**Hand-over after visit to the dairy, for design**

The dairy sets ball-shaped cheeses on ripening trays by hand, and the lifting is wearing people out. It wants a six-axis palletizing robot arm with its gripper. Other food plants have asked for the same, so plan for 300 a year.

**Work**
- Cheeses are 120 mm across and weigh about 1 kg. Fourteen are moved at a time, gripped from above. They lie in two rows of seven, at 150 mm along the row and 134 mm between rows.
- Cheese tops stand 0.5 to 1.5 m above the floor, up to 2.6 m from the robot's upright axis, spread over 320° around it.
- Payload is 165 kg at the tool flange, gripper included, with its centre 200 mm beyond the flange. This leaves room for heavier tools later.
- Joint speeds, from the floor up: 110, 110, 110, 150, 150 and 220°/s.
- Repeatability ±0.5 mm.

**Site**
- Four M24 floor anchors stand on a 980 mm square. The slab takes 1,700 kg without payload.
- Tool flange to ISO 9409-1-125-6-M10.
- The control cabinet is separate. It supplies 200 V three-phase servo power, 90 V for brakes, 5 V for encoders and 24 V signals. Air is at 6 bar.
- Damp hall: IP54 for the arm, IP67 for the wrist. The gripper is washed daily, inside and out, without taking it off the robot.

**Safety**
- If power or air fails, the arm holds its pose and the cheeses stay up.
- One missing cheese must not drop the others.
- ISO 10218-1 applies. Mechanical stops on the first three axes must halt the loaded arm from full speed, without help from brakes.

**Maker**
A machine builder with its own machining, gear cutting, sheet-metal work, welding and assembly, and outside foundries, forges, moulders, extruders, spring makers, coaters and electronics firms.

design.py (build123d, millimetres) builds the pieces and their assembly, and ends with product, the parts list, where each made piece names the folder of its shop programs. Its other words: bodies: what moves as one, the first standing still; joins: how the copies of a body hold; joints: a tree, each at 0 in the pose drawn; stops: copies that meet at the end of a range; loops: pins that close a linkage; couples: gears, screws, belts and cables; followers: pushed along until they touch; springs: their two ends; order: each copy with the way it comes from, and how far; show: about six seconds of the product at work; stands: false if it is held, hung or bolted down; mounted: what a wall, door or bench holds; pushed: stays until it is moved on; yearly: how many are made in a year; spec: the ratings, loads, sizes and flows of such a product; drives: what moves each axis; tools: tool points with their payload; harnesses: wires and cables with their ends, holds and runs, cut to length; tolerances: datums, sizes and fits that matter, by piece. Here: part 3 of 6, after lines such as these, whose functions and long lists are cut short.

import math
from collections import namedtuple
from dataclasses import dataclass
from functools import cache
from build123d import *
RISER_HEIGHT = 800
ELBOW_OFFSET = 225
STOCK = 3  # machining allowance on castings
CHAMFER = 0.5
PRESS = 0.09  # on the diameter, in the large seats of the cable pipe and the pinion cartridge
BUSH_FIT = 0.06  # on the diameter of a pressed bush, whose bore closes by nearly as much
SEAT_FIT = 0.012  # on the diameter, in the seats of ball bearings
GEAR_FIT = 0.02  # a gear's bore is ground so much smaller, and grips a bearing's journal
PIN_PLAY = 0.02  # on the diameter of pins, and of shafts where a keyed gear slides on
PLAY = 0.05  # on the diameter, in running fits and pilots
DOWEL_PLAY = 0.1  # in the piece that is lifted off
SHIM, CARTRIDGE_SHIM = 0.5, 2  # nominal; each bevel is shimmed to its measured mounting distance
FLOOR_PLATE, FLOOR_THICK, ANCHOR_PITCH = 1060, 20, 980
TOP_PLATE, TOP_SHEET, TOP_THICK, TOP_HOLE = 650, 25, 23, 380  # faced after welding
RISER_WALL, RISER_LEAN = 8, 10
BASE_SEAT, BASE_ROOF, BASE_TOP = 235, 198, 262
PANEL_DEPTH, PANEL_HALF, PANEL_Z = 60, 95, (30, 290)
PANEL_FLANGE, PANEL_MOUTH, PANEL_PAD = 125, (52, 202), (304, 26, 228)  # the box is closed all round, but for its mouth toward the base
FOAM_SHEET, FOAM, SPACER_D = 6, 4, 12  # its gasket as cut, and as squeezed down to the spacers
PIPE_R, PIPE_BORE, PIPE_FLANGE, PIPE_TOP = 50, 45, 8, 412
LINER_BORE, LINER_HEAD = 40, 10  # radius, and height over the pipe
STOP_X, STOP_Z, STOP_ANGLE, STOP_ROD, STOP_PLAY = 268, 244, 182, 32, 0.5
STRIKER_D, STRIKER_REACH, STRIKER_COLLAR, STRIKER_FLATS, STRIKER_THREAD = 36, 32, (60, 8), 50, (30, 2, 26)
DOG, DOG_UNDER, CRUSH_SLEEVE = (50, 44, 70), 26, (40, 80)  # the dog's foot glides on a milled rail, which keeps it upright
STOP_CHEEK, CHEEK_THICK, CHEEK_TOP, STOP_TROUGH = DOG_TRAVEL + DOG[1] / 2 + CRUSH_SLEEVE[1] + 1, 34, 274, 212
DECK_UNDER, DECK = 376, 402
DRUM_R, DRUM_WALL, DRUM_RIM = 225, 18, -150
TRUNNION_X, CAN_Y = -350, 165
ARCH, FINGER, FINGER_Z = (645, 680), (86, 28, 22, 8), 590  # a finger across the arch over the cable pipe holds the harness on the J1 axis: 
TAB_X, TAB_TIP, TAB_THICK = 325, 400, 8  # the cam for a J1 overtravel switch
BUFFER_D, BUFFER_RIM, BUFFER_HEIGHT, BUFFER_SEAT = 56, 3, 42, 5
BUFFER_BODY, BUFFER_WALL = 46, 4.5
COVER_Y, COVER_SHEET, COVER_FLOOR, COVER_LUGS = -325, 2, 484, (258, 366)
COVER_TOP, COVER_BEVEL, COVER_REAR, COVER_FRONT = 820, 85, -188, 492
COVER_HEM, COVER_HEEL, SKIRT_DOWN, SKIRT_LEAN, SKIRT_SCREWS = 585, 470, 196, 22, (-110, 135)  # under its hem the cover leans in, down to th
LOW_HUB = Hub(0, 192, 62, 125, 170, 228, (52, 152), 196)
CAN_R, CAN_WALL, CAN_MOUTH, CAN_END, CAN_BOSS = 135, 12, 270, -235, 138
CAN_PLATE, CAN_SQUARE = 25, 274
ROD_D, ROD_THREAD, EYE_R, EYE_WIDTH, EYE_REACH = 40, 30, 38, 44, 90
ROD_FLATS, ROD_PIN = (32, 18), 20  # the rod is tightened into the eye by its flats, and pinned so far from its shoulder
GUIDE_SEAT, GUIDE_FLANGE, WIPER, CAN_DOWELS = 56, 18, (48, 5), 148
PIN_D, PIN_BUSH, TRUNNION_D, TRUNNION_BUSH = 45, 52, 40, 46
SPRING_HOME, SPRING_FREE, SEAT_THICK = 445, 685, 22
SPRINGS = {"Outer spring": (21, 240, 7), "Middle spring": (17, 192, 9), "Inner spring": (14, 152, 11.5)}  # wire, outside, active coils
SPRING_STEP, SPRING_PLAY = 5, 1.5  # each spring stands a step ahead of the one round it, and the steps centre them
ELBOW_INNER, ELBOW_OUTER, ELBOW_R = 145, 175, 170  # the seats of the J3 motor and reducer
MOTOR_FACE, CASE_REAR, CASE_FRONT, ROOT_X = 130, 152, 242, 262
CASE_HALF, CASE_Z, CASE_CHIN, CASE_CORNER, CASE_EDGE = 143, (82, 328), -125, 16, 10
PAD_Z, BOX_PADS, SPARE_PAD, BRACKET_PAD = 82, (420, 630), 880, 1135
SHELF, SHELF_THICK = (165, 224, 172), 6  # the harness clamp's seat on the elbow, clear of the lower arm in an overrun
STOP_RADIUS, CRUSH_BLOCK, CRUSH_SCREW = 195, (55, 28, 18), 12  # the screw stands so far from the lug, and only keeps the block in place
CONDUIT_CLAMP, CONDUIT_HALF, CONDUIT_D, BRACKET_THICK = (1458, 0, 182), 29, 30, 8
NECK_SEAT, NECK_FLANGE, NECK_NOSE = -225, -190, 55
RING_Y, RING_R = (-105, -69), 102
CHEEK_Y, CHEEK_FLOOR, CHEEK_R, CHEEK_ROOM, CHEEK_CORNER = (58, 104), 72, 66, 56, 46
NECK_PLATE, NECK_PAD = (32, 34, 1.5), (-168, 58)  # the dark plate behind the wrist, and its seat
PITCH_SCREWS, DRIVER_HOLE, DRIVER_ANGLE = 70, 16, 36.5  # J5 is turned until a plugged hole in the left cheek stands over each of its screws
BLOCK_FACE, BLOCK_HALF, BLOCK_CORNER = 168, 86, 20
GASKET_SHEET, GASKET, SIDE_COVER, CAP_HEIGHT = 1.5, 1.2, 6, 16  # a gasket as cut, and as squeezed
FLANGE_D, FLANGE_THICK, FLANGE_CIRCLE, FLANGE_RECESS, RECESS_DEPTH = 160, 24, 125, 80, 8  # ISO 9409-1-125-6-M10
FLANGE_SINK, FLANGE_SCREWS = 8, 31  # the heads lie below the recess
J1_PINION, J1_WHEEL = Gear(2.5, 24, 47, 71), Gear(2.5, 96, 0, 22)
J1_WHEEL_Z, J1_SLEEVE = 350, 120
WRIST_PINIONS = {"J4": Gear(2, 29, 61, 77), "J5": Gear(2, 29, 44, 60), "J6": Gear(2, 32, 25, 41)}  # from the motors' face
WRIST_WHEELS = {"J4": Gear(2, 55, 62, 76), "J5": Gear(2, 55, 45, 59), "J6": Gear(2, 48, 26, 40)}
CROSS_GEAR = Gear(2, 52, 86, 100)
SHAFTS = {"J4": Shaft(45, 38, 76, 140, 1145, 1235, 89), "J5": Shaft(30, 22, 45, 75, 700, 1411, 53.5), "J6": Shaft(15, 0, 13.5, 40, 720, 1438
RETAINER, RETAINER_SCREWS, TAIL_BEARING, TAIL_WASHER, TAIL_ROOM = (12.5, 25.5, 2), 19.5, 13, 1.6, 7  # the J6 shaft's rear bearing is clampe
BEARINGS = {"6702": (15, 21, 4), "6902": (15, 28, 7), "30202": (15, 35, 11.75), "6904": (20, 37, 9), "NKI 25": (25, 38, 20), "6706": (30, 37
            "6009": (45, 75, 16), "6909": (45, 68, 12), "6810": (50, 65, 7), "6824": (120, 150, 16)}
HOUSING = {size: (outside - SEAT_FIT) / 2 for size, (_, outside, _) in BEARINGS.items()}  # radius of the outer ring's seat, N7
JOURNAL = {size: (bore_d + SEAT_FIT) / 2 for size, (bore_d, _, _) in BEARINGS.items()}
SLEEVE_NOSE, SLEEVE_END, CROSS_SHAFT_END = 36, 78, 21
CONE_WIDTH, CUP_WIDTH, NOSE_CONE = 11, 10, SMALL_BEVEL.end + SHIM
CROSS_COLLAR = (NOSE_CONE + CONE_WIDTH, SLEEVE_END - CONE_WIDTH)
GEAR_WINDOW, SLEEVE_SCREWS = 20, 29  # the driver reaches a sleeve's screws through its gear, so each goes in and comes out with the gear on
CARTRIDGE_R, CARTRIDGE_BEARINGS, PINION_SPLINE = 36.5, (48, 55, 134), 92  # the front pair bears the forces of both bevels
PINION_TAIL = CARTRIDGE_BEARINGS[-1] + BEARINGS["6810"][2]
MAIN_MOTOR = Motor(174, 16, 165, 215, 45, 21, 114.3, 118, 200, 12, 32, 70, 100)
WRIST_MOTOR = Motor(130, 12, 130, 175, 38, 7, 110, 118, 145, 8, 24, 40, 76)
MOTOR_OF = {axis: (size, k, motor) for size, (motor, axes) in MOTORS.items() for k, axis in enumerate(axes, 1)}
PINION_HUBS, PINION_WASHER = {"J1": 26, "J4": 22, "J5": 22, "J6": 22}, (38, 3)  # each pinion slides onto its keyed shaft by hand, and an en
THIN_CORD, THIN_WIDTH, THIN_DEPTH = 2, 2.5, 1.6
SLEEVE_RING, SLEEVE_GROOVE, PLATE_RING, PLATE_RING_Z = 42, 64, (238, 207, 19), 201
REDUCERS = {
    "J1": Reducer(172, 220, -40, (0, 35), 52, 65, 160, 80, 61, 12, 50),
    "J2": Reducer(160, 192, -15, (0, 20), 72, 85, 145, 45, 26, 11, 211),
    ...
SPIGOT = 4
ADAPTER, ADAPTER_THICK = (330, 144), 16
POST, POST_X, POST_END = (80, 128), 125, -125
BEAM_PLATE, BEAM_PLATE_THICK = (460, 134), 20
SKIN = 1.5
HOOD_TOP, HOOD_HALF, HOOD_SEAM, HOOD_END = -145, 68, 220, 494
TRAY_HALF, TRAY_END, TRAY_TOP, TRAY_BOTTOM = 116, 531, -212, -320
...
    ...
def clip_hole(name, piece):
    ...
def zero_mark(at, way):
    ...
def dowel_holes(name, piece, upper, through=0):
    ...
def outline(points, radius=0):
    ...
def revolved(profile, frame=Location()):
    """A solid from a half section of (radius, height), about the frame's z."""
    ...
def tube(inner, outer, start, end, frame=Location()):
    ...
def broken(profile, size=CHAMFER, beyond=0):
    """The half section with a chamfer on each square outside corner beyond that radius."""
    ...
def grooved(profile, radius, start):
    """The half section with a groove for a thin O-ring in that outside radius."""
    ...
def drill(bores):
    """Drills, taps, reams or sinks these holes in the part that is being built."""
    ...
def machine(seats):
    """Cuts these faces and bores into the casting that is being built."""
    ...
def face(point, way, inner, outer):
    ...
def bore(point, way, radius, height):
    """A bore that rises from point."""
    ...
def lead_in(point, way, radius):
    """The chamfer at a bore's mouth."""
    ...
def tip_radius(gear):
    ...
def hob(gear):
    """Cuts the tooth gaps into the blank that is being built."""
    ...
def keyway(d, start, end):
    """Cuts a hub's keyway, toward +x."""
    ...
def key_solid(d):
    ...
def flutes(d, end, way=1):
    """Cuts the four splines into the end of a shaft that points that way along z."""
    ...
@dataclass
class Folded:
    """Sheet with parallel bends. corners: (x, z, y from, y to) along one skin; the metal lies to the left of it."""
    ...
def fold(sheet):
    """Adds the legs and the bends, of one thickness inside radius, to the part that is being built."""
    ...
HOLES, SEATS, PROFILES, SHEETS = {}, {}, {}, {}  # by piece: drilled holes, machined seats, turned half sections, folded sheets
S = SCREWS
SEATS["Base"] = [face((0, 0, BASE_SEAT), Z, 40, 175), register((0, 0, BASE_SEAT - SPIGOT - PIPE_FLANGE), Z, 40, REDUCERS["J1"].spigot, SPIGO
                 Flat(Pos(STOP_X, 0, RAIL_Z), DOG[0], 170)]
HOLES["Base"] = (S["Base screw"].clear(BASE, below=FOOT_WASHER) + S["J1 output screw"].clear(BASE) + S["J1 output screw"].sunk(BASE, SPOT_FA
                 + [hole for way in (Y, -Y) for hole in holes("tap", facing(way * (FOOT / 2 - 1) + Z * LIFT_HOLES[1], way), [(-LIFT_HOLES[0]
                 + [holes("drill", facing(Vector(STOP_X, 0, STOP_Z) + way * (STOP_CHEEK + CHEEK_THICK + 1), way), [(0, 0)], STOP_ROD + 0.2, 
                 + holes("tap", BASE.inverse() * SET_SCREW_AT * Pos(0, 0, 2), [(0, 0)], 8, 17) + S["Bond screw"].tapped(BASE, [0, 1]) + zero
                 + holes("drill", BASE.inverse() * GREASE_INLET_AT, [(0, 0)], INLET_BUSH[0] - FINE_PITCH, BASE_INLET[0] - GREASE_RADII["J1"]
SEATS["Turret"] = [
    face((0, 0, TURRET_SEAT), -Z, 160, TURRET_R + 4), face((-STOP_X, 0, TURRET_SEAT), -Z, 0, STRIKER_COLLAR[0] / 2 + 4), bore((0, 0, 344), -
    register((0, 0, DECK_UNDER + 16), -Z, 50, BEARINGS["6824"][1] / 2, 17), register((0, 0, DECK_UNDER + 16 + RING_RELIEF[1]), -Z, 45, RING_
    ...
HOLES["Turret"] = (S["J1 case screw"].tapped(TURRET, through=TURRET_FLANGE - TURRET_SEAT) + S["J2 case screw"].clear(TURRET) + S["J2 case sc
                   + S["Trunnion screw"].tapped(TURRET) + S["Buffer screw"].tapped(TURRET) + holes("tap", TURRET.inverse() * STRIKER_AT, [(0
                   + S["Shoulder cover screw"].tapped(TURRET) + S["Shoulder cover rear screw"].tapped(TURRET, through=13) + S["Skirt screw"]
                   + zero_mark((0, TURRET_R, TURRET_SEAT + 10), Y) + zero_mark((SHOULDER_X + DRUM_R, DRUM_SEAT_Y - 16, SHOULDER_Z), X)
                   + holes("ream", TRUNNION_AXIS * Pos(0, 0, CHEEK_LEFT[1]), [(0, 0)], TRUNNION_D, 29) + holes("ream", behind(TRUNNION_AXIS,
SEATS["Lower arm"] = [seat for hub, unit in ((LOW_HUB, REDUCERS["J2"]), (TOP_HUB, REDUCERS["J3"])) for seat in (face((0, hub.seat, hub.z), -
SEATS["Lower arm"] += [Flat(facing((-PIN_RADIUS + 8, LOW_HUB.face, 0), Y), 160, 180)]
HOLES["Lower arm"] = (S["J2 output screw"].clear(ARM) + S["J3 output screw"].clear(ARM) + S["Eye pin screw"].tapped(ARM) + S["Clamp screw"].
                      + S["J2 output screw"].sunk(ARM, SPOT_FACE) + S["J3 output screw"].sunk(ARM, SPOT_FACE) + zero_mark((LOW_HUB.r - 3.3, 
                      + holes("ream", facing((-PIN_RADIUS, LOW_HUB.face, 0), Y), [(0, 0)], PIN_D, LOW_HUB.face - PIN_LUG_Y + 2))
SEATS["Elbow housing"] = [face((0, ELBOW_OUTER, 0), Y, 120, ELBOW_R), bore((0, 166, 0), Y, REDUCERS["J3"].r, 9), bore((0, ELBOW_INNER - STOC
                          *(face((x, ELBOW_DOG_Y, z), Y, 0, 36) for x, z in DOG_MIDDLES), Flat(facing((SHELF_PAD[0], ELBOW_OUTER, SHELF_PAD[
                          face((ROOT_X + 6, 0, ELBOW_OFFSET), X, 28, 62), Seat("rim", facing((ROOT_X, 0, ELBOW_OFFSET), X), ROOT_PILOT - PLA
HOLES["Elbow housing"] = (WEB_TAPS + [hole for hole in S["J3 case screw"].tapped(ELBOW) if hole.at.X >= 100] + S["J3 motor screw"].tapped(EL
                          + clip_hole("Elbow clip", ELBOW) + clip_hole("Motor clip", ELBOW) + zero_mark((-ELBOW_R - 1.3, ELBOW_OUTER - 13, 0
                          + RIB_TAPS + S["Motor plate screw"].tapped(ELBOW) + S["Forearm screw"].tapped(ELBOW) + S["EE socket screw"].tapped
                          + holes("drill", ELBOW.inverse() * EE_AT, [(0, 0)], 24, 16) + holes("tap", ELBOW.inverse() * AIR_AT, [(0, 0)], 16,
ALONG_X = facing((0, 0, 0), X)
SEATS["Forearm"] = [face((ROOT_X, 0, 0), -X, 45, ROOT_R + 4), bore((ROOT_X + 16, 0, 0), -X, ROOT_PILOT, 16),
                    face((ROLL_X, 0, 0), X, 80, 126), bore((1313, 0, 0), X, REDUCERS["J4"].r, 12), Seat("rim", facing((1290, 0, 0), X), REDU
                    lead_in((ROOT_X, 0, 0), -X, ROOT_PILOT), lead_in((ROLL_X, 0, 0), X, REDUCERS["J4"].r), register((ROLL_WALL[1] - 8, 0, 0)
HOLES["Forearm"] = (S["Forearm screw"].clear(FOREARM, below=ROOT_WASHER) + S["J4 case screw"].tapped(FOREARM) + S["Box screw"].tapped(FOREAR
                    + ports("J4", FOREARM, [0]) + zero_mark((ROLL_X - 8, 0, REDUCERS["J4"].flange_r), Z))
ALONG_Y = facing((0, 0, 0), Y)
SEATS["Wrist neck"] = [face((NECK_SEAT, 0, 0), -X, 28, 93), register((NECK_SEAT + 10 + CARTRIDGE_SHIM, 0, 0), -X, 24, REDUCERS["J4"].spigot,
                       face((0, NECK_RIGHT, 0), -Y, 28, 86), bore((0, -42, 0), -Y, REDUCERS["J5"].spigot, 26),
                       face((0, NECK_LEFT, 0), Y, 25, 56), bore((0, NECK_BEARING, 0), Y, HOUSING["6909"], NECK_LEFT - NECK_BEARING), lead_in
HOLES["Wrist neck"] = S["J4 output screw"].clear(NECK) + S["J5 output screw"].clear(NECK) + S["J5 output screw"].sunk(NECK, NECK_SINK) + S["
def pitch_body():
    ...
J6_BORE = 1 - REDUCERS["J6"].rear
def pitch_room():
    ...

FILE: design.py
SEATS["Pitch housing"] = [face((0, RING_Y[0], 0), -Y, 75, RING_R + 4), bore((0, RING_Y[1] + 1, 0), -Y, REDUCERS["J5"].r, RING_Y[1] + 1 - RING_Y[0]),
                          Flat(facing((CROSS_X / 2, CHEEK_Y[1], 0), Y), 250, 146), *(face((x, CHEEK_FLOOR, 0), Y, 14, 38) for x in (0, CROSS_X)), *(face((PITCH.inverse() * seat).position, Y, 0, 12) for seat in DRIVER_AT),
                          bore((0, CHEEK_Y[0] - 1, 0), Y, 22.5 + PLAY / 2, 15), bore((CROSS_X, 36, 0), Y, 22.5 + PLAY / 2, 36),
                          Flat(facing((BLOCK_FACE, 0, 0), X), 230, 190), bore((BLOCK_FACE - J6_BORE, 0, 0), X, REDUCERS["J6"].r, J6_BORE),
                          lead_in((BLOCK_FACE, 0, 0), X, REDUCERS["J6"].r), *(lead_in((x, CHEEK_FLOOR, 0), Y, 22.5 + PLAY / 2) for x in (0, CROSS_X))]
PITCH_MARKS = zero_mark((0, RING_Y[1] - 14, RING_R), Z) + zero_mark((BLOCK_FACE - 8, -8, BLOCK_HALF + 0.3), Z)
RING_TAPS = [hole for hole in S["J5 case screw"].tapped(PITCH, through=RING_Y[1] - RING_Y[0]) if hole.at.X < 20]  # right through, clear of the barrel
HOLES["Pitch housing"] = (PITCH_MARKS + RING_TAPS + [hole for hole in S["J5 case screw"].tapped(PITCH) if hole.at.X >= 20] + S["J6 case screw"].tapped(PITCH) + S["Sleeve screw"].tapped(PITCH) + S["Side cover screw"].tapped(PITCH) + ports("wrist", PITCH, [2])
                          + [holes("tap", PITCH.inverse() * seat, [(0, 0)], DRIVER_HOLE, CHEEK_FLOOR - CHEEK_Y[0] + 7, FINE_PITCH)[0] for seat in DRIVER_AT])

def make_pitch_housing():
    with BuildPart() as housing:
        add(pitch_body())
        add(pitch_room(), mode=Mode.SUBTRACT)
        machine(SEATS["Pitch housing"])
        drill(HOLES["Pitch housing"])
    return housing.part


CAN_OUTLINE = octagon(CAN_SQUARE / 2, 102)


@cache
def can_body():
    with BuildPart() as body:
        with BuildSketch(Plane.XY):
            with BuildLine():
                Polyline((CAN_END, CAN_R - 50), (CAN_END, 0), (CAN_MOUTH, 0), (CAN_MOUTH, CAN_R), (CAN_END + 50, CAN_R))
                RadiusArc((CAN_END + 50, CAN_R), (CAN_END, CAN_R - 50), -50)
            make_face()
        revolve(axis=Axis.X)
        with BuildSketch(Plane.YZ.offset(CAN_MOUTH + STOCK)):
            add(outline(CAN_OUTLINE, 20))
        extrude(amount=-30 - STOCK)
        add(revolved([(0, -CAN_BOSS - STOCK), (41, -CAN_BOSS - STOCK), (48, 20 - CAN_BOSS), (48, CAN_BOSS - 20), (41, CAN_BOSS + STOCK), (0, CAN_BOSS + STOCK)], ALONG_Y))
    return body.part


@cache
def can_room():
    inside, end = CAN_R - CAN_WALL, CAN_END + CAN_WALL
    return revolved([(0, CAN_END - 10), (30, CAN_END - 10), (30, end), (inside - 38, end), (inside - 11, end + 11), (inside, end + 38), (inside, CAN_MOUTH + 10), (0, CAN_MOUTH + 10)], ALONG_X)


SEATS["Balancer can"] = [Flat(facing((CAN_MOUTH, 0, 0), X), 290, 290), *(face(way * CAN_BOSS, way, 0, 46) for way in (Y, -Y))]
CAN_TOOLING = holes("tap", facing((CAN_END, 0, 0), -X), ring(4, 60, 45), 12, CAN_WALL + 3.5)  # bolts hold the springs' seat here while the can is fitted
HOLES["Balancer can"] = S["Can screw"].tapped(CAN, through=30) + CAN_TOOLING + dowel_holes("Can dowel", CAN, 0) + [hole for way in (Y, -Y) for hole in holes("ream", facing(way * CAN_BOSS, way), [(0, 0)], TRUNNION_BUSH, 19)]


def make_balancer_can():
    with BuildPart() as can:
        add(can_body())
        add(can_room(), mode=Mode.SUBTRACT)
        machine(SEATS["Balancer can"])
        drill(HOLES["Balancer can"])
    return can.part


# ================================================================ turned pieces
def turn(name):
    """Revolves the piece's half section in the part that is being built."""
    add(revolved(PROFILES[name]))


def ring_section(inner, outer, start, end):
    return broken([(inner, start), (outer, start), (outer, end), (inner, end)])


def gear_section(gear, bore_d, hub, start, end):
    """A blank whose hub runs from start to end."""
    tip, inner = tip_radius(gear), bore_d / 2
    return broken([(inner, start), *([(hub, start), (hub, gear.start)] if start < gear.start else []), (tip, gear.start), (tip, gear.end), *([(hub, gear.end), (hub, end)] if end > gear.end else []), (inner, end)])


TIGHT, LOOSE = PRESS / 2, PLAY / 2
pipe_foot = BASE_SEAT - SPIGOT - PIPE_FLANGE
roll_wheel, roll_tip = WRIST_WHEELS["J4"], tip_radius(WRIST_WHEELS["J4"])
roll_bore = (SHAFTS["J4"].d - GEAR_FIT) / 2
cone_seat, cup_seat, taper = JOURNAL["30202"], HOUSING["30202"], BEARINGS["30202"][2]
ROD_RELIEF = ROD_THREAD / 2 - 1.6
TRUNNION_PIN, EYE_PIN = 44, 88
seat_steps = [point for k, (wire, outside, _) in enumerate(SPRINGS.values()) for r in [outside / 2 - wire - SPRING_PLAY] for point in ((r, (k - 2) * SPRING_STEP), (r, (k - 1) * SPRING_STEP))]
PLATE_STEPS = [(outside / 2 + SPRING_PLAY, k * SPRING_STEP) for k, (_, outside, _) in enumerate(SPRINGS.values()) if k]
stem_foot, cup_foot = CUP_TOP - TRAY_BOTTOM, CUP_BOTTOM - CUP_TOP
STEM_THREADS = [(CUP_THREAD, FINE_PITCH, stem_foot - 3 - 2 * CUP_THREAD, stem_foot - 3), (STEM_THREAD, FINE_PITCH, SKIN + MANIFOLD_WALL, 2.5)]
collar_foot, liner_top = -STEM_SEAL - STEM_COLLAR, PIPE_TOP + LINER_HEAD
stem_low, stem_high = (start for _, _, start, _ in STEM_THREADS)
PROFILES.update({
    "Cable pipe": broken([(PIPE_BORE, pipe_foot), (REDUCERS["J1"].spigot + TIGHT, pipe_foot), (REDUCERS["J1"].spigot + TIGHT, pipe_foot + PIPE_FLANGE - 0.3), (PIPE_R, pipe_foot + PIPE_FLANGE - 0.3), (PIPE_R, PIPE_TOP), (PIPE_BORE, PIPE_TOP)], 1),
    "Pipe liner": [(LINER_BORE + 4, pipe_foot - 8), (PIPE_BORE - 0.5, pipe_foot - 8), (PIPE_BORE + TIGHT, pipe_foot - 4), (PIPE_BORE + TIGHT, PIPE_TOP), (54, PIPE_TOP), (54, liner_top - 2), (52, liner_top),
                   (LINER_BORE + 8, liner_top), (LINER_BORE + 4, liner_top - 2), (LINER_BORE + 1, liner_top - 7), (LINER_BORE, liner_top - 14), (LINER_BORE, pipe_foot + 4), (LINER_BORE + 1, pipe_foot - 3)],
    "Stop striker": broken([(0, -STRIKER_THREAD[2]), (STRIKER_THREAD[0] / 2, -STRIKER_THREAD[2]), (STRIKER_THREAD[0] / 2, -4), (STRIKER_THREAD[0] / 2 - 1.6, -4), (STRIKER_THREAD[0] / 2 - 1.6, 0), (STRIKER_COLLAR[0] / 2, 0),
                            (STRIKER_COLLAR[0] / 2, STRIKER_COLLAR[1]), (STRIKER_D / 2 + 3, STRIKER_COLLAR[1]), (STRIKER_D / 2, STRIKER_COLLAR[1] + 3), (STRIKER_D / 2, STRIKER_REACH), (0, STRIKER_REACH)], 1),
    "Stop rod": ring_section(0, STOP_ROD / 2, 1 - STOP_CHEEK - CHEEK_THICK, STOP_CHEEK + CHEEK_THICK - 1),
    "Crush sleeve": broken([((STOP_ROD + STOP_PLAY) / 2, 0), (CRUSH_SLEEVE[0] / 2, 0), (CRUSH_SLEEVE[0] / 2, CRUSH_SLEEVE[1]), (STOP_ROD / 2 + LOOSE, CRUSH_SLEEVE[1]),  # a short land, set with retaining compound, keeps it by its cheek
                            (STOP_ROD / 2 + LOOSE, CRUSH_SLEEVE[1] - 8), ((STOP_ROD + STOP_PLAY) / 2, CRUSH_SLEEVE[1] - 9)]),
    "Buffer": broken([(CLEARANCE[8] / 2, 0), (BUFFER_BODY / 2, 0), (BUFFER_BODY / 2, BUFFER_HEIGHT - BUFFER_RIM), (BUFFER_D / 2, BUFFER_HEIGHT - BUFFER_RIM), (BUFFER_D / 2, BUFFER_HEIGHT),
                      (BUFFER_BODY / 2 - BUFFER_WALL, BUFFER_HEIGHT), (BUFFER_BODY / 2 - BUFFER_WALL, BUFFER_SEAT), (CLEARANCE[8] / 2, BUFFER_SEAT)], beyond=CLEARANCE[8] / 2),
    "Drain spout": ring_section(DRAIN_D / 2, 11, 0, 18),
    "J1 pinion": gear_section(J1_PINION, MAIN_MOTOR.shaft, PINION_HUBS["J1"], 12, J1_PINION.end),
    "J1 wheel": gear_section(J1_WHEEL, J1_SLEEVE - GEAR_FIT, 68, 0, DECK_UNDER - J1_WHEEL_Z),
    **{f"{axis} pinion": gear_section(gear, WRIST_MOTOR.shaft, PINION_HUBS[axis], 8, gear.end) for axis, gear in WRIST_PINIONS.items()},
    "J4 wheel": broken([(HOUSING["6006"], roll_wheel.start), (roll_tip, roll_wheel.start), (roll_tip, roll_wheel.end), (35, roll_wheel.end), (35, 96), (29, 96), (29, 110), (roll_bore, 110), (roll_bore, 75), (HOUSING["6006"], 75)]),
    "J5 wheel": gear_section(WRIST_WHEELS["J5"], 30 - GEAR_FIT, 21, WRIST_WHEELS["J5"].start, roll_wheel.start),
    "J6 wheel": gear_section(WRIST_WHEELS["J6"], 15 - GEAR_FIT, 11.5, TAIL_BEARING + BEARINGS["6902"][2], WRIST_WHEELS["J6"].end),
    "Cross gear": gear_section(CROSS_GEAR, 15 - GEAR_FIT, 12.5, SLEEVE_END, CROSS_GEAR.end),
    "Cross shaft": broken([(0, CROSS_SHAFT_END), (cone_seat, CROSS_SHAFT_END), (cone_seat, CROSS_COLLAR[0]), (9.5, CROSS_COLLAR[0]), (9.5, CROSS_COLLAR[1]), (cone_seat, CROSS_COLLAR[1]), (cone_seat, CROSS_GEAR.end), (0, CROSS_GEAR.end)]),
    "Cross sleeve": grooved(broken([(cup_seat, SLEEVE_NOSE), (JOURNAL["6909"], SLEEVE_NOSE), (JOURNAL["6909"], CHEEK_FLOOR), (36, CHEEK_FLOOR), (36, SLEEVE_END),
                            (cup_seat, SLEEVE_END), (cup_seat, SLEEVE_END - taper), (15, SLEEVE_END - taper), (15, NOSE_CONE + taper), (cup_seat, NOSE_CONE + taper)]), JOURNAL["6909"], SLEEVE_GROOVE),
    "Pinion cartridge": broken([(HOUSING["6810"], 47), (CARTRIDGE_R - 0.5, 47), (CARTRIDGE_R - 0.5, 155), (CARTRIDGE_R + TIGHT, 160), (CARTRIDGE_R + TIGHT, 215), (44.5, 215), (44.5, -NECK_SEAT - SPIGOT - 0.2), (29, -NECK_SEAT - SPIGOT - 0.2),
                                (29, PINION_TAIL), (HOUSING["6810"], PINION_TAIL)]),
    "Bearing spacer": ring_section(25.05, 27.5, CARTRIDGE_BEARINGS[1] + BEARINGS["6810"][2], CARTRIDGE_BEARINGS[2]),
    "Wrist cap": broken([(76, 0), (87, 0), (87, CAP_HEIGHT), (0, CAP_HEIGHT), (0, CAP_HEIGHT - 6), (76, CAP_HEIGHT - 6)], 1.5),
    "Tool flange": broken([(FLANGE_RECESS / 2, 0), (FLANGE_D / 2, 0), (FLANGE_D / 2, FLANGE_THICK), (20, FLANGE_THICK), (20, FLANGE_THICK - SPIGOT - 0.5), (12, FLANGE_THICK - SPIGOT - 0.5), (12, RECESS_DEPTH), (FLANGE_RECESS / 2, RECESS_DEPTH)], 1),
    "Balancer rod": broken([(0, -52), (ROD_THREAD / 2, -52), (ROD_THREAD / 2, -20), (ROD_RELIEF, -20), (ROD_RELIEF, -16), (ROD_THREAD / 2, -16), (ROD_THREAD / 2, 0), (ROD_D / 2, 0), (ROD_D / 2, ROD_LENGTH), (ROD_RELIEF, ROD_LENGTH),
                            (ROD_RELIEF, ROD_LENGTH + 4), (ROD_THREAD / 2, ROD_LENGTH + 4), (ROD_THREAD / 2, ROD_LENGTH + 40), (0, ROD_LENGTH + 40)], 1),
    "Spring seat": broken([(ROD_THREAD / 2 + 0.1, -SEAT_THICK), (100, -SEAT_THICK), (118, 4 - SEAT_THICK), (118, -2 * SPRING_STEP), *seat_steps, (ROD_D / 2 + 2, SPRING_STEP), (ROD_D / 2 + 2, 0), (ROD_THREAD / 2 + 0.1, 0)]),
    "Guide bush": broken([(ROD_D / 2 + 0.04, -80), (GUIDE_SEAT / 2 - LOOSE, -80), (GUIDE_SEAT / 2 - LOOSE, 0), (40, 0), (40, GUIDE_FLANGE), (WIPER[0] / 2, GUIDE_FLANGE),  # a ring of grease stands behind the wiper
                          (WIPER[0] / 2, GUIDE_FLANGE - WIPER[1]), (22, GUIDE_FLANGE - WIPER[1]), (22, 2), (ROD_D / 2 + 0.04, 2)]),
    "Eye bush": ring_section(PIN_D / 2 + 0.04, (PIN_BUSH + BUSH_FIT) / 2, -EYE_WIDTH / 2, EYE_WIDTH / 2),
    "Trunnion bush": broken([(TRUNNION_D / 2 + 0.04, -15), ((TRUNNION_BUSH + BUSH_FIT) / 2, -15), ((TRUNNION_BUSH + BUSH_FIT) / 2, 0), (34, 0), (34, 1.5), (TRUNNION_D / 2 + 0.04, 1.5)]),
    "Trunnion pin": broken([(0, -TRUNNION_PIN), ((TRUNNION_D - PIN_PLAY) / 2, -TRUNNION_PIN), ((TRUNNION_D - PIN_PLAY) / 2, 0), (45, 0), (45, 7), (0, 7)], 1),
    "Eye pin": broken([(0, -EYE_PIN), ((PIN_D - PIN_PLAY) / 2, -EYE_PIN), ((PIN_D - PIN_PLAY) / 2, 0), (43, 0), (43, 7), (0, 7)], 1),
    "Cup stem": broken([(2.5, stem_low), (CUP_THREAD / 2, stem_low), (CUP_THREAD / 2, stem_foot - 3), (CUP_THREAD / 2 - 1.1, stem_foot - 3), (CUP_THREAD / 2 - 1.1, stem_foot), (8, stem_foot), (8, collar_foot), (11.5, collar_foot), (11.5, -STEM_SEAL),
                        (STEM_THREAD / 2 - 1.1, -STEM_SEAL), (STEM_THREAD / 2 - 1.1, 2.5), (STEM_THREAD / 2, 2.5), (STEM_THREAD / 2, stem_high), (2.5, stem_high)], 0.4, beyond=2.5),
    "Cup holder": broken([(4, cup_foot + 1), (CUP_RECESS, cup_foot + 1), (CUP_RECESS, cup_foot - CUP_NOSE), (CUP_NECK, cup_foot - CUP_NOSE), (CUP_NECK + CUP_BARB, cup_foot - 6), (CUP_NECK + CUP_BARB, cup_foot - 5),
                          (CUP_NECK, cup_foot - 5), (CUP_NECK, cup_foot), (CUP_D / 2, cup_foot), (CUP_D / 2, 0), (4, 0)], 1.5, beyond=CUP_NECK),
})
GEARS = {"J1 pinion": (J1_PINION, MAIN_MOTOR.shaft), "J1 wheel": (J1_WHEEL, J1_SLEEVE), "Cross gear": (CROSS_GEAR, 15),
         **{f"{axis} pinion": (gear, WRIST_MOTOR.shaft) for axis, gear in WRIST_PINIONS.items()}, **{f"{axis} wheel": (gear, SHAFTS[axis].d) for axis, gear in WRIST_WHEELS.items()}}
CROSS_KEY = 91
ROD_AT = CAN * facing((SEAT_X, 0, 0), X)
ROD_PIN_AT = ROD_AT * facing((0, 0, ROD_LENGTH + ROD_PIN), X)
TRUNNION_AT = [seat * Pos(0, 0, -7) for seat in S["Trunnion screw"].seats]
EYE_PIN_AT = S["Eye pin screw"].seats[0] * Pos(0, 0, -7)


def grease_way(d, depth):
    """Down a pin from its nipple, and out to the middle of its bush."""
    return holes("drill", Pos(0, 0, 7), [(0, 0)], 8, depth + 10) + holes("drill", facing((0, d / 2 + 0.5, -depth), Y), [(0, 0)], 4, d / 2 - 2)


HOLES.update({
    "J6 wheel": S["Retainer screw"].bores("drill", SHAFT_AT["J6"], CASE_REAR - MOTOR_FACE - WRIST_WHEELS["J6"].end, 9, WRIST_WHEELS["J6"].end - WRIST_WHEELS["J6"].start + 0.5, None),  # the way to the retainer's screws
    "J6 shaft": S["Tail screw"].tapped(SHAFT_AT["J6"]),
    "Cross gear": holes("drill", Pos(0, 0, CROSS_GEAR.end), S["Sleeve screw"].spots, GEAR_WINDOW, CROSS_GEAR.end - CROSS_GEAR.start + 0.5),
    "Balancer rod": holes("drill", ROD_AT.inverse() * ROD_PIN_AT * Pos(0, 0, ROD_THREAD / 2), [(0, 0)], 8 + DOWEL_PLAY, ROD_THREAD),
    "Guide bush": S["Guide screw"].clear(GUIDE_AT) + ports("guide", GUIDE_AT),
    "Cross sleeve": S["Sleeve screw"].clear(SLEEVE_AT[0], [0]),
    "Wrist cap": S["Wrist cap screw"].clear(CAP_AT) + ports("wrist", CAP_AT, [1]),
    "Tool flange": (S["J6 output screw"].clear(TOOL) + S["J6 output screw"].sunk(TOOL, FLANGE_SINK) + S["Adapter screw"].tapped(TOOL, through=FLANGE_THICK) + holes("ream", behind(Location(), 0), ring(2, FLANGE_CIRCLE / 2, 90), 10, 10)
                    + dowel_holes("Carrier dowel", TOOL, 1, FLANGE_THICK - RECESS_DEPTH + 1) + zero_mark((-FLANGE_D / 2, 0, FLANGE_THICK - 8), -X)),
    "Trunnion pin": S["Trunnion screw"].clear(TRUNNION_AT[0], [0]) + ports("trunnion 1", TRUNNION_AT[0]) + grease_way(TRUNNION_D, TRUNNION_PIN - 8),
    "Eye pin": S["Eye pin screw"].clear(EYE_PIN_AT) + ports("eye", EYE_PIN_AT) + grease_way(PIN_D, LOW_HUB.face - CAN_Y),
    "Cup holder": holes("tap", Location(), [(0, 0)], CUP_THREAD, 2 * CUP_THREAD + 6, FINE_PITCH) + holes("tap", behind(Location(), cup_foot + 1), [(0, 0)], 10, 12, 1),
})


def turned_piece(name):
    with BuildPart() as piece:
        turn(name)
        drill(HOLES.get(name, []))
    return piece.part


def spur_gear(name):
    gear, d = GEARS[name]
    with BuildPart() as piece:
        turn(name)
        hob(gear)
        keyway(d, min(z for _, z in PROFILES[name]), max(z for _, z in PROFILES[name]))
        drill(HOLES.get(name, []))
    return piece.part


def make_j1_pinion(): return spur_gear("J1 pinion")
def make_j1_wheel(): return spur_gear("J1 wheel")
def make_j4_pinion(): return spur_gear("J4 pinion")
def make_j5_pinion(): return spur_gear("J5 pinion")
def make_j6_pinion(): return spur_gear("J6 pinion")
def make_j4_wheel(): return spur_gear("J4 wheel")
def make_j5_wheel(): return spur_gear("J5 wheel")
def make_j6_wheel(): return spur_gear("J6 wheel")
def make_cross_gear(): return spur_gear("Cross gear")
def make_cable_pipe(): return turned_piece("Cable pipe")
def make_pipe_liner(): return turned_piece("Pipe liner")
def make_stop_rod(): return turned_piece("Stop rod")
def make_crush_sleeve(): return turned_piece("Crush sleeve")
def make_buffer(): return turned_piece("Buffer")
def make_drain_spout(): return turned_piece("Drain spout")
def make_cross_sleeve(): return turned_piece("Cross sleeve")
def make_pinion_cartridge(): return turned_piece("Pinion cartridge")
def make_bearing_spacer(): return turned_piece("Bearing spacer")
def make_wrist_cap(): return turned_piece("Wrist cap")
def make_tool_flange(): return turned_piece("Tool flange")
def make_spring_seat(): return turned_piece("Spring seat")
def make_guide_bush(): return turned_piece("Guide bush")
def make_eye_bush(): return turned_piece("Eye bush")
def make_trunnion_bush(): return turned_piece("Trunnion bush")
def make_trunnion_pin(): return turned_piece("Trunnion pin")
def make_eye_pin(): return turned_piece("Eye pin")
def make_cup_holder(): return turned_piece("Cup holder")


def with_flats(name, across, start, end):
    """A turned piece with two flats for a spanner."""
    with BuildPart() as piece:
        turn(name)
        with Locations(*[(hand * (across / 2 + 5), 0, start) for hand in (-1, 1)]):
            Box(10, 2 * across, end - start, align=BOTTOM, mode=Mode.SUBTRACT)
        drill(HOLES.get(name, []))
    return piece.part


def make_balancer_rod(): return with_flats("Balancer rod", ROD_FLATS[0], ROD_LENGTH - ROD_FLATS[1], ROD_LENGTH)
def make_cup_stem(): return with_flats("Cup stem", STEM_FLATS, collar_foot, -STEM_SEAL)
def make_stop_striker(): return with_flats("Stop striker", STRIKER_FLATS, 0, STRIKER_COLLAR[1])


def make_cross_shaft():
    with BuildPart() as shaft:
        turn("Cross shaft")
        add(Pos(0, 0, CROSS_KEY) * key_solid(15), mode=Mode.SUBTRACT)
        flutes(15, CROSS_SHAFT_END, -1)
    return shaft.part


def shaft_ends(axis):
    """The two ground seats, each with its lead-in. The front one slides into the wrist on its splines."""
    size = SHAFTS[axis]
    seat, nose = (size.d + SEAT_FIT) / 2, (size.d - PIN_PLAY) / 2
    return [(seat - CHAMFER, size.rear), (seat, size.rear + CHAMFER), (seat, size.rear_seat)], [(nose, size.front_seat), (nose, size.front - CHAMFER), (nose - CHAMFER, size.front)]


def drive_shaft(axis):
    size, (rear, front) = SHAFTS[axis], shaft_ends(axis)
    with BuildPart() as shaft:
        add(revolved([(size.bore / 2, size.rear), *rear, (size.d / 2 + 0.5, size.rear_seat), (size.d / 2 + 0.5, size.front_seat), *front, (size.bore / 2, size.front)]))
        add(Pos(0, 0, size.key) * key_solid(size.d), mode=Mode.SUBTRACT)
        flutes(size.d, size.front)
        drill(HOLES.get(f"{axis} shaft", []))
    return shaft.part


def make_j4_shaft(): return drive_shaft("J4")
def make_j5_shaft(): return drive_shaft("J5")
def make_j6_shaft(): return drive_shaft("J6")


def coil_spring(name):
    wire, outside, _ = SPRINGS[name]
    with BuildPart() as spring:
        add(tube(outside / 2 - wire, outside / 2, 0, SPRING_FITTED))
    return spring.part


def make_outer_spring(): return coil_spring("Outer spring")
def make_middle_spring(): return coil_spring("Middle spring")
def make_inner_spring(): return coil_spring("Inner spring")


# ================================================================ milled and sawn pieces
PINION_HOLE = 72
CAN_PLATE_AT = CAN * facing((CAN_MOUTH, 0, 0), X)
ADAPTER_SPIGOT = 3
POST_AT = [TOOL * Pos(POST_X, 0, POST_END), TOOL * Pos(-POST_X, 0, -ADAPTER_THICK) * Rot(0, 180, 0)]  # the second stands on its head, so that both have their tapped side toward the gland plate
POST_OUTLINE = [(-POST[0] / 2, -POST[1] / 2), (POST[0] / 2, -POST[1] / 2),
                *[(POST[0] / 2 - x, middle + y) for middle in (-24, 24) for x, y in ((0, -5), (4, -5), (4, -9), (11, -9), (11, 9), (4, 9), (4, 5), (0, 5))], (POST[0] / 2, POST[1] / 2), (-POST[0] / 2, POST[1] / 2)]
POST_HOLLOW = [(-32, -30), (22, -30), (22, 30), (-32, 30)]
MANIFOLD_AT = [TOOL * Pos(0, y, MANIFOLD_TOP - MANIFOLD / 2) for y in (-CUP_ROW, CUP_ROW)]

HOLES.update({
    "Motor plate": (S["Motor plate screw"].clear(GEAR_AXIS) + S["Motor plate screw"].sunk(GEAR_AXIS, 7) + S["Wrist motor screw"].tapped(GEAR_AXIS) + S["Small motor screw"].tapped(GEAR_AXIS) + dowel_holes("Motor plate dowel", GEAR_AXIS, 1)
                    + S["Elbow cover screw"].tapped(GEAR_AXIS) + S["Elbow side screw"].tapped(GEAR_AXIS) + S["Retainer screw"].tapped(GEAR_AXIS)),
    "Stop dog": holes("drill", facing((0, DOG[1] / 2, 0), Y), [(0, 0)], STOP_ROD + STOP_PLAY, DOG[1] + 0.5),
    "Crush block": S["Crush block screw"].clear(CRUSH_AT[0], [0]),
    "Can plate": S["Can screw"].clear(CAN_PLATE_AT) + holes("ream", Pos(0, 0, CAN_PLATE), ring(2, CAN_DOWELS, 45), 10 + DOWEL_PLAY, CAN_PLATE + 1) + S["Guide screw"].tapped(CAN_PLATE_AT),
    "Rod eye": holes("ream", Pos(ROD_PIN - EYE_REACH, 0, EYE_WIDTH / 2), [(0, 0)], 8, EYE_WIDTH) + holes("tap", facing((-EYE_REACH, 0, 0), -X), [(0, 0)], ROD_THREAD, 44, 2),
    "Clamp half": holes("drill", Pos(0, 0, CLAMP[2]), CLAMP_HOLES, CLEARANCE[6], CLAMP[2] + 0.5),
    "Adapter plate": S["Adapter screw"].clear(TOOL) + S["Post screw"].clear(TOOL) + dowel_holes("Flange dowel", TOOL, 1),
    "Beam plate": S["Post foot screw"].clear(TOOL) + S["Post foot screw"].sunk(TOOL, BEAM_PLATE_THICK - 11) + S["Beam screw"].clear(TOOL, through=BEAM_PLATE_THICK),
    "Post": S["Post screw"].tapped(POST_AT[0], [1]) + S["Post foot screw"].tapped(POST_AT[0], [1]) + [hole for hole in S["Side plate screw"].tapped(POST_AT[0]) if abs(hole.at.X) < POST[0] / 2],
    "Manifold": (holes("tap", behind(Location(), -MANIFOLD / 2), [(x, 0) for x, _ in CUP_XY[:CUPS]], STEM_THREAD, MANIFOLD_WALL + 3, FINE_PITCH)
                 + holes("tap", Pos(0, 0, MANIFOLD / 2), [(EJECTOR_X, 0), (SWITCH_X, 0)], 12, MANIFOLD_WALL + 3, FINE_PITCH)
                 + [hole for way in (X, -X) for hole in holes("tap", facing(way * MANIFOLD_LENGTH / 2, way), [(0, 0)], PLUG_THREAD, 16, FINE_PITCH)]),
})
HOSE_HOLE = 60


@cache
def plate_ring(grown=0):
    """The middle line of the O-ring round the gear room."""
    with BuildSketch() as sketch:
        with Locations((0, PLATE_RING_Z - ELBOW_OFFSET)):
            RectangleRounded(PLATE_RING[0] + 2 * grown, PLATE_RING[1] + 2 * grown, PLATE_RING[2] + grown)
    return sketch.sketch


def make_motor_plate():
    thick = CASE_REAR - MOTOR_FACE
    with BuildPart() as plate:
        with BuildSketch():
            with Locations((0, CASE_MIDDLE - ELBOW_OFFSET)):
                RectangleRounded(2 * CASE_HALF, CASE_Z[1] - CASE_Z[0], CASE_CORNER)
            with Locations(*MOTOR_YZ.values()):
                Circle(PINION_HOLE / 2, mode=Mode.SUBTRACT)
        extrude(amount=thick)
        for axis, centre in MOTOR_YZ.items():
            with Locations(centre):
                Cylinder(MOTOR_OF[axis][2].pilot / 2, 5, align=BOTTOM, mode=Mode.SUBTRACT)
        with Locations((0, 0, thick)):
            Cylinder(RETAINER[1] + 0.5, RETAINER[2], align=TOP, mode=Mode.SUBTRACT)
            Cylinder(HOUSING["6902"], thick - TAIL_BEARING, align=TOP, mode=Mode.SUBTRACT)
            Cylinder(12, thick - TAIL_ROOM, align=TOP, mode=Mode.SUBTRACT)
        with BuildSketch(Plane.XY.offset(thick)):
            add(plate_ring(THIN_WIDTH / 2))
            add(plate_ring(-THIN_WIDTH / 2), mode=Mode.SUBTRACT)
        extrude(amount=-THIN_DEPTH, mode=Mode.SUBTRACT)
        drill(HOLES["Motor plate"])
    return plate.part


def make_can_plate():
    with BuildPart() as plate:
        extrude(outline(CAN_OUTLINE, 20), amount=CAN_PLATE)
        Cylinder(GUIDE_SEAT / 2, CAN_PLATE, align=BOTTOM, mode=Mode.SUBTRACT)
        for radius, depth in PLATE_STEPS:
            Cylinder(radius, depth, align=BOTTOM, mode=Mode.SUBTRACT)
        drill(HOLES["Can plate"])
    return plate.part


@cache
def eye_outline():
    with BuildSketch() as sketch:
        Circle(EYE_R)
        with Locations((-EYE_REACH / 2, 0)):
            Rectangle(EYE_REACH, 48)
        fillet(sketch.vertices().filter_by(lambda v: -EYE_R < v.X < 0), 20)
    return sketch.sketch


def make_rod_eye():
    with BuildPart() as eye:
        extrude(eye_outline(), amount=EYE_WIDTH / 2, both=True)
        Cylinder(PIN_BUSH / 2, EYE_WIDTH, mode=Mode.SUBTRACT)
        drill(HOLES["Rod eye"])
    return eye.part


def make_stop_dog():
    with BuildPart() as dog:
        with Locations((0, 0, -DOG_UNDER)):
            Box(*DOG, align=BOTTOM)
        drill(HOLES["Stop dog"])
    return dog.part


def make_crush_block():
    with BuildPart() as block:
        Box(*CRUSH_BLOCK, align=BOTTOM)
        drill(HOLES["Crush block"])
    return block.part


def make_clamp_half():
    with BuildPart() as half:
        Box(*CLAMP, align=BOTTOM)
        with Locations((0, 0, CLAMP[2])):
            Cylinder(CLAMP_BORE / 2, CLAMP[1], rotation=(90, 0, 0), mode=Mode.SUBTRACT)
        drill(HOLES["Clamp half"])
    return half.part


def make_adapter_plate():
    with BuildPart() as plate:
        with BuildSketch():
            RectangleRounded(*ADAPTER, 6)
        extrude(amount=-ADAPTER_THICK)
        Cylinder(FLANGE_RECESS / 2 - LOOSE, ADAPTER_SPIGOT, align=BOTTOM)  # ISO 9409-1 centring
        drill(HOLES["Adapter plate"])
    return plate.part


def make_beam_plate():
    with BuildPart() as plate:
        with BuildSketch(Plane.XY.offset(POST_END)):
            RectangleRounded(*BEAM_PLATE, 6)
            Circle(HOSE_HOLE / 2, mode=Mode.SUBTRACT)
        extrude(amount=-BEAM_PLATE_THICK)
        drill(HOLES["Beam plate"])
    return plate.part


def make_post():
    with BuildPart() as post:
        with BuildSketch():
            add(outline(POST_OUTLINE))
            add(outline(POST_HOLLOW), mode=Mode.SUBTRACT)
        extrude(amount=-ADAPTER_THICK - POST_END)
        drill(HOLES["Post"])
    return post.part


def make_manifold():
    with BuildPart() as manifold:
        with BuildSketch(Plane.YZ):
            Rectangle(MANIFOLD, MANIFOLD)
            Rectangle(MANIFOLD - 2 * MANIFOLD_WALL, MANIFOLD - 2 * MANIFOLD_WALL, mode=Mode.SUBTRACT)
        extrude(amount=MANIFOLD_LENGTH / 2, both=True)
        drill(HOLES["Manifold"])
    return manifold.part


# ================================================================ flat and folded sheet
lean = math.radians(RISER_LEAN)
RISER_SLOPE = (RISER_HEIGHT - TOP_THICK - FLOOR_THICK - RISER_WALL * math.sin(lean)) / math.cos(lean)
RISER_NECK = TOP_PLATE / 2 - RISER_WALL - 6
RISER_FOOT = RISER_NECK + RISER_SLOPE * math.sin(lean)
RISER_SIDE_AT = [Rot(0, 0, 90 * k) * Pos(0, -RISER_FOOT, FLOOR_THICK) * Rot(90 - RISER_LEAN, 0, 0) for k in range(4)]
RISER_TOP_AT = BASE * Pos(0, 0, -TOP_THICK)
ACROSS_BEAM = TOOL * Rot(0, 0, 90)
HOOD_AT = [ACROSS_BEAM, ACROSS_BEAM * Rot(0, 0, 180)]
HOOD_SECTION = [(-TRAY_HALF, TRAY_TOP - 18), (-TRAY_HALF, TRAY_TOP + 4), (-HOOD_HALF, HOOD_TOP - SKIN), (HOOD_HALF, HOOD_TOP - SKIN), (TRAY_HALF, TRAY_TOP + 4), (TRAY_HALF, TRAY_TOP - 18)]
HOOD_RISE, HOOD_RUN = HOOD_SECTION[2][1] - HOOD_SECTION[1][1], TRAY_END - HOOD_END
hood_slope = math.atan2(HOOD_RISE, TRAY_HALF - HOOD_HALF)
lap_half = HOOD_HALF - SKIN * math.tan(hood_slope / 2)
lap_edge = [(lap_half + 70 * math.cos(hood_slope), HOOD_TOP - 2 * SKIN - 70 * math.sin(hood_slope)), (lap_half, HOOD_TOP - 2 * SKIN)]
LAP_SECTION = [(-x, z) for x, z in lap_edge] + lap_edge[::-1]  # a strip under each seam of the hoods
end_half = TRAY_HALF - SKIN - 0.1
end_side = [(end_half, END_TAB - TRAY_END, 2), (end_half, -TRAY_END, 2), (end_half - 10, -TRAY_END, 0)]  # its corners clear the tray's bends
END_SECTION = [(-x, z, lift) for x, z, lift in end_side] + end_side[::-1]
TRAY_END_AT = [frame * Rot(90, 0, 0) for frame in HOOD_AT]
HOOD_GABLE_AT = [frame * Pos(0, TRAY_END - 2, HOOD_SECTION[1][1]) * Rot(180 - math.degrees(math.atan2(HOOD_RISE, HOOD_RUN)), 0, 0) for frame in HOOD_AT]
BEVEL_Z = COVER_TOP - COVER_BEVEL
SHOULDER_COVER = [(COVER_REAR, COVER_HEEL, -85), (COVER_REAR, COVER_HEM, -85), (COVER_REAR, BEVEL_Z, -85), (-125, COVER_TOP, -85), (20, COVER_TOP, -85),
                  *((x, z, DRUM_RIM - 2) for x, z in ((75, COVER_TOP), (425, COVER_TOP), (COVER_FRONT, BEVEL_Z), (COVER_FRONT, COVER_HEM), (400, COVER_FLOOR), (240, COVER_FLOOR)))]
skirt_lean = math.radians(SKIRT_LEAN)
SHOULDER_BEVEL_AT = TURRET * Pos(0, COVER_Y + COVER_SHEET, BEVEL_Z + COVER_SHEET) * Rot(45, 0, 0)
ELBOW_COVER = [(148, -127), (-190, -127), (-245, 40), (-100, 290), (-55, CASE_Z[1]), (148, CASE_Z[1])]
ELBOW_LAP = [(45, 290), *ELBOW_COVER[3:1:-1], (-225, -20), (-178, -20), (-160, 90), (-70, 170), (-24, 245)]  # its left side is lapped just under the top
SHOULDER_FACE_AT = TURRET * Location(side(COVER_Y + COVER_SHEET))
ELBOW_SIDE_AT = [ELBOW * Location(side(y)) for y in (-CASE_HALF, CASE_HALF + COVER_SHEET)]
SIDE_COVER_AT = PITCH * facing((0, CHEEK_Y[1], 0), Y)
SIDE_PLATE_AT = S["Side plate screw"].seats[0] * Pos(0, 0, -3)
BULKHEAD_AT = [TOOL * facing((x - BULKHEAD_THICK / 2, 0, 0), X) for x in (BULKHEAD_X, -BULKHEAD_X)]
PANEL_HOOD_AT = PANEL * Pos(0, PANEL_Z[1], 0) * Rot(0, 0, 90)
PANEL_FLOOR_AT = PANEL * Pos(0, PANEL_Z[0], 0) * Rot(0, 0, -90)
PANEL_GASKET_AT = PAD_AT * Pos(0, 0, FOAM - FOAM_SHEET)
HOOD_PLUG_AT = [behind(BATTERY_AT * Pos(*at), -PANEL_DEPTH) for at in S["Battery box screw"].spots]  # the driver's way to the battery box
SHELF_AT = ELBOW * Pos(SHELF[0], ELBOW_OUTER, SHELF[2]) * Rot(0, 0, 90)
GLAND_THREAD, INLET_THREAD = 40, 25
GLAND_HOLE, INLET_HOLE = GLAND_THREAD + 0.5, INLET_THREAD + 0.5
SHEETS.update({
    "Connector panel": Folded(2, [(x, z, *PANEL_Z) for x, z in ((-PANEL_FLANGE, -PANEL_DEPTH), (2 - PANEL_HALF, -PANEL_DEPTH), (2 - PANEL_HALF, -2), (PANEL_HALF - 2, -2), (PANEL_HALF - 2, -PANEL_DEPTH), (PANEL_FLANGE, -PANEL_DEPTH))]),
    **{name: Folded(2, [(x, z, less - PANEL_HALF, PANEL_HALF - less) for x, z, less in ((-lip, -PANEL_DEPTH, 2.1), (0, -PANEL_DEPTH, 2.1), (0, -2, 4))])
       for name, lip in (("Panel hood", PANEL_Z[1] - PANEL_MOUTH[1]), ("Panel floor", PANEL_MOUTH[0] - PANEL_Z[0]))},
    "Shoulder cover": Folded(COVER_SHEET, [(x, z, COVER_Y + COVER_SHEET + max(z - BEVEL_Z, (COVER_HEM - z) * math.tan(skirt_lean), 0), y) for x, z, y in SHOULDER_COVER]),
    "Elbow cover": Folded(COVER_SHEET, [(x, z, -CASE_HALF, CASE_HALF - (0 if k else 20)) for k, (x, z) in enumerate(ELBOW_COVER)]),
    "Harness shelf": Folded(SHELF_THICK, [(SHELF_THICK, -52, -28, 26), (SHELF_THICK, -SHELF_THICK, -41, 42), (SHELF[1] - ELBOW_OUTER + 42, -SHELF_THICK, -41, 42)]),
    "Conduit bracket": Folded(BRACKET_THICK, [(x, z, -36, 36) for x, z in ((BRACKET_PAD - 22, PAD_Z), (BRACKET_PAD + 35, PAD_Z), *((CONDUIT_CLAMP[0] + x, CONDUIT_CLAMP[2] - CONDUIT_HALF - BRACKET_THICK) for x in (-45, 22)))]),
    "Beam tray": Folded(SKIN, [(x, z, -TRAY_END, TRAY_END) for x, z in ((-TRAY_HALF, TRAY_TOP), (-TRAY_HALF, TRAY_BOTTOM), (TRAY_HALF, TRAY_BOTTOM), (TRAY_HALF, TRAY_TOP))]),
    "Tray end": Folded(SKIN, [(x, z, TRAY_BOTTOM + SKIN + lift, TRAY_TOP) for x, z, lift in END_SECTION]),
    "Middle hood": Folded(SKIN, [(x, z, -HOOD_SEAM, HOOD_SEAM) for x, z in HOOD_SECTION]),
    "Seam lap": Folded(SKIN, [(x, z, *SEAM_LAP) for x, z in LAP_SECTION]),
    "End hood": Folded(SKIN, [(x, z, HOOD_SEAM + 0.2, HOOD_END if abs(x) == HOOD_HALF else TRAY_END) for x, z in HOOD_SECTION]),
})
SOCKET_WINDOW = (35, 108)  # heavy-duty housing, size 24B: flange 43 x 140, screws at 32 x 130
hood_holes = S["Hood screw"].clear(ACROSS_BEAM) + S["Tray end screw"].clear(ACROSS_BEAM, through=SKIN)
HOLES.update({
    "Floor plate": holes("drill", Pos(0, 0, FLOOR_THICK), corners(ANCHOR_PITCH / 2, ANCHOR_PITCH / 2), 26, FLOOR_THICK),
    "Riser top": S["Base screw"].tapped(RISER_TOP_AT, through=TOP_THICK) + dowel_holes("Base dowel", RISER_TOP_AT, 0, TOP_THICK + 1) + S["Bond screw"].tapped(RISER_TOP_AT, [2]),
    "Switch tab": S["Tab screw"].tapped(TAB_AT),
    "Neck plate": S["Neck plate screw"].clear(NECK_PLATE_AT),
    "Bearing retainer": S["Retainer screw"].clear(RETAINER_AT),
    "Connector panel": (S["Panel screw"].clear(PANEL, through=2) + S["Socket screw"].clear(PANEL) + S["Battery box screw"].clear(PANEL)
                        + [holes("drill", PANEL.inverse() * seat, [(0, 0)], d, 3)[0] for seat, d in ((BATTERY_AT, 14), (AIR_INLET_AT, 16.5), (EARTH_AT, CLEARANCE[6]))]),
    "Panel hood": [holes("drill", PANEL_HOOD_AT.inverse() * seat, [(0, 0)], 16, 3)[0] for seat in HOOD_PLUG_AT],
    "Panel gasket": holes("drill", Pos(0, 0, FOAM_SHEET), S["Panel screw"].spots, SPACER_D + 0.2, FOAM_SHEET),
    "Harness finger": S["Finger screw"].clear(FINGER_AT) + clip_hole("Axis clip", FINGER_AT),
    "Shoulder cover": S["Shoulder cover screw"].clear(TURRET) + S["Shoulder cover rear screw"].clear(TURRET),
    "Shoulder skirt": S["Skirt screw"].clear(SKIRT_AT),
    "Elbow cover": S["Elbow cover screw"].clear(ELBOW),
    "Elbow right side": S["Elbow side screw"].clear(ELBOW_SIDE_AT[0]),
    "Harness shelf": S["Shelf screw"].clear(SHELF_AT) + S["Shelf clamp screw"].tapped(SHELF_AT),
    "Channel cover": S["Channel cover screw"].clear(CHANNEL_AT),
    "Conduit bracket": S["Bracket screw"].clear(FOREARM) + S["Conduit clamp screw"].tapped(FOREARM, through=BRACKET_THICK),
    "Wrist cover": S["Side cover screw"].clear(SIDE_COVER_AT * Pos(0, 0, GASKET)) + ports("wrist", SIDE_COVER_AT * Pos(0, 0, GASKET), [0]),
    "Wrist gasket": S["Side cover screw"].clear(SIDE_COVER_AT, below=SIDE_COVER + GASKET - GASKET_SHEET),
    "Cap gasket": S["Wrist cap screw"].clear(CAP_AT * Pos(0, 0, -GASKET), below=CAP_HEIGHT + GASKET - GASKET_SHEET),
    "Tray end": [hole for hole in S["Tray end screw"].bores("drill", TRAY_END_AT[0], 2 * SKIN, 3.2, 2, None) if hole.at.Z < 0],
    "Beam tray": S["Hood screw"].bores("drill", ACROSS_BEAM, SKIN, 3.2, 2, None) + S["Tray end screw"].clear(ACROSS_BEAM, below=SKIN) + holes("drill", ACROSS_BEAM.inverse() * TOOL * Pos(0, 0, TRAY_BOTTOM + SKIN), CUP_XY, STEM_THREAD + 0.5, 2)
                 + holes("drill", Pos(0, 0, TRAY_BOTTOM + SKIN), [(0, -DRAIN_X), (0, DRAIN_X)], DRAIN_D, 2),
    "Middle hood": [hole for hole in hood_holes if abs(hole.at.Y) < HOOD_SEAM] + S["Beam screw"].clear(ACROSS_BEAM, below=BEAM_PLATE_THICK) + holes("drill", Pos(0, 0, HOOD_TOP), [(0, 0)], HOSE_HOLE + 4, 2),
    "End hood": [hole for hole in hood_holes if hole.at.Y > HOOD_SEAM],
    "Gland side plate": S["Side plate screw"].clear(SIDE_PLATE_AT) + holes("drill", Pos(0, 0, 3), [(0, 0)], GLAND_HOLE, 3),
    "Bulkhead": [hole for hole in S["Beam screw"].tapped(BULKHEAD_AT[0]) if hole.at.Z > 0],
    "Valve board": holes("drill", Pos(0, 0, BOARD[2]), S["Board screw"].spots, 3.2, 2),
})


def folded_piece(name):
    with BuildPart() as piece:
        fold(SHEETS[name])
        drill(HOLES.get(name, []))
    return piece.part


def make_panel_hood(): return folded_piece("Panel hood")
def make_panel_floor(): return folded_piece("Panel floor")
def make_shoulder_cover(): return folded_piece("Shoulder cover")
def make_elbow_cover(): return folded_piece("Elbow cover")
def make_conduit_bracket(): return folded_piece("Conduit bracket")
def make_harness_shelf(): return folded_piece("Harness shelf")
def make_beam_tray(): return folded_piece("Beam tray")
def make_tray_end(): return folded_piece("Tray end")
def make_end_hood(): return folded_piece("End hood")
def make_seam_lap(): return folded_piece("Seam lap")


def make_middle_hood():
    middle = (HOOD_HALF + TRAY_HALF) / 2, (HOOD_SECTION[1][1] + HOOD_SECTION[2][1]) / 2
    with BuildPart() as hood:
        fold(SHEETS["Middle hood"])
        for hand in (-1, 1):  # a window in each slope
            with BuildSketch(Plane(facing((hand * middle[0], 0, middle[1]), Vector(hand * HOOD_RISE, 0, TRAY_HALF - HOOD_HALF)))):
                RectangleRounded(*HOOD_WINDOW, 10)
            extrude(amount=4, both=True, mode=Mode.SUBTRACT)
        drill(HOLES["Middle hood"])
    return hood.part


def make_connector_panel():
    with BuildPart() as panel:
        fold(SHEETS["Connector panel"])
        with Locations(*(PANEL.inverse() * seat for seat in SOCKET_AT)):
            Box(*SOCKET_WINDOW, 6, mode=Mode.SUBTRACT)
        drill(HOLES["Connector panel"])
    return panel.part


def floor_outline():
    with BuildSketch() as sketch:
        RectangleRounded(FLOOR_PLATE, FLOOR_PLATE, 30)
        RectangleRounded(800, 800, 60, mode=Mode.SUBTRACT)
    return sketch.sketch


def make_floor_plate():
    with BuildPart() as plate:
        extrude(floor_outline(), amount=FLOOR_THICK)
        drill(HOLES["Floor plate"])
    return plate.part


def make_riser_side():
    with BuildPart() as plate:
        extrude(outline([(0.15 - RISER_FOOT, 0), (RISER_FOOT + RISER_WALL, 0), (RISER_NECK + RISER_WALL, RISER_SLOPE), (0.15 - RISER_NECK, RISER_SLOPE)]), amount=RISER_WALL)
    return plate.part


@cache
def riser_top_outline():
    with BuildSketch() as sketch:
        RectangleRounded(TOP_PLATE, TOP_PLATE, 12)
        Circle(TOP_HOLE / 2, mode=Mode.SUBTRACT)
    return sketch.sketch


def make_riser_top():
    with BuildPart() as plate:
        extrude(riser_top_outline(), amount=TOP_THICK)
        drill(HOLES["Riser top"])
    return plate.part


def make_panel_gasket():
    high = PANEL_MOUTH[1] - PANEL_MOUTH[0]
    with BuildPart() as gasket:
        with BuildSketch():
            with Locations((0, sum(PANEL_MOUTH) / 2)):
                RectangleRounded(2 * PANEL_FLANGE, high + 2 * (PANEL_MOUTH[0] - PANEL_Z[0]), 3)
                RectangleRounded(2 * PANEL_HALF - 4, high, 3, mode=Mode.SUBTRACT)
        extrude(amount=FOAM_SHEET)
        drill(HOLES["Panel gasket"])
    return gasket.part


def make_harness_finger():
    reach, pitch, width, thick = FINGER
    with BuildPart() as finger:
        extrude(outline([(-width / 2, -width / 2), (reach + width / 2, -width / 2), (reach + width / 2, pitch + width / 2), (reach - width / 2, pitch + width / 2), (reach - 2 * width, width / 2), (-width / 2, width / 2)], 6), amount=thick)
        drill(HOLES["Harness finger"])
    return finger.part


def make_switch_tab():
    with BuildPart() as tab:
        extrude(outline([(-24, -34), (TAB_TIP - TAB_X, -8), (TAB_TIP - TAB_X, 8), (-24, 34)], 5), amount=TAB_THICK)
        drill(HOLES["Switch tab"])
    return tab.part


def make_neck_plate():
    with BuildPart() as plate:
        with BuildSketch():
            RectangleRounded(*NECK_PLATE[:2], 3)
        extrude(amount=NECK_PLATE[2])
        drill(HOLES["Neck plate"])
    return plate.part


def flat_ring(inner, outer, thick, bores=()):
    with BuildPart() as plate:
        with BuildSketch():
            Circle(outer)
            Circle(inner, mode=Mode.SUBTRACT)
        extrude(amount=thick)
        drill(bores)
    return plate.part


def make_bearing_retainer(): return flat_ring(*RETAINER, HOLES["Bearing retainer"])
def make_pinion_washer(): return flat_ring(CLEARANCE[8] / 2, PINION_WASHER[0] / 2, PINION_WASHER[1])
def make_cartridge_shim(): return flat_ring(CARTRIDGE_R + 0.5, 44.5, CARTRIDGE_SHIM)
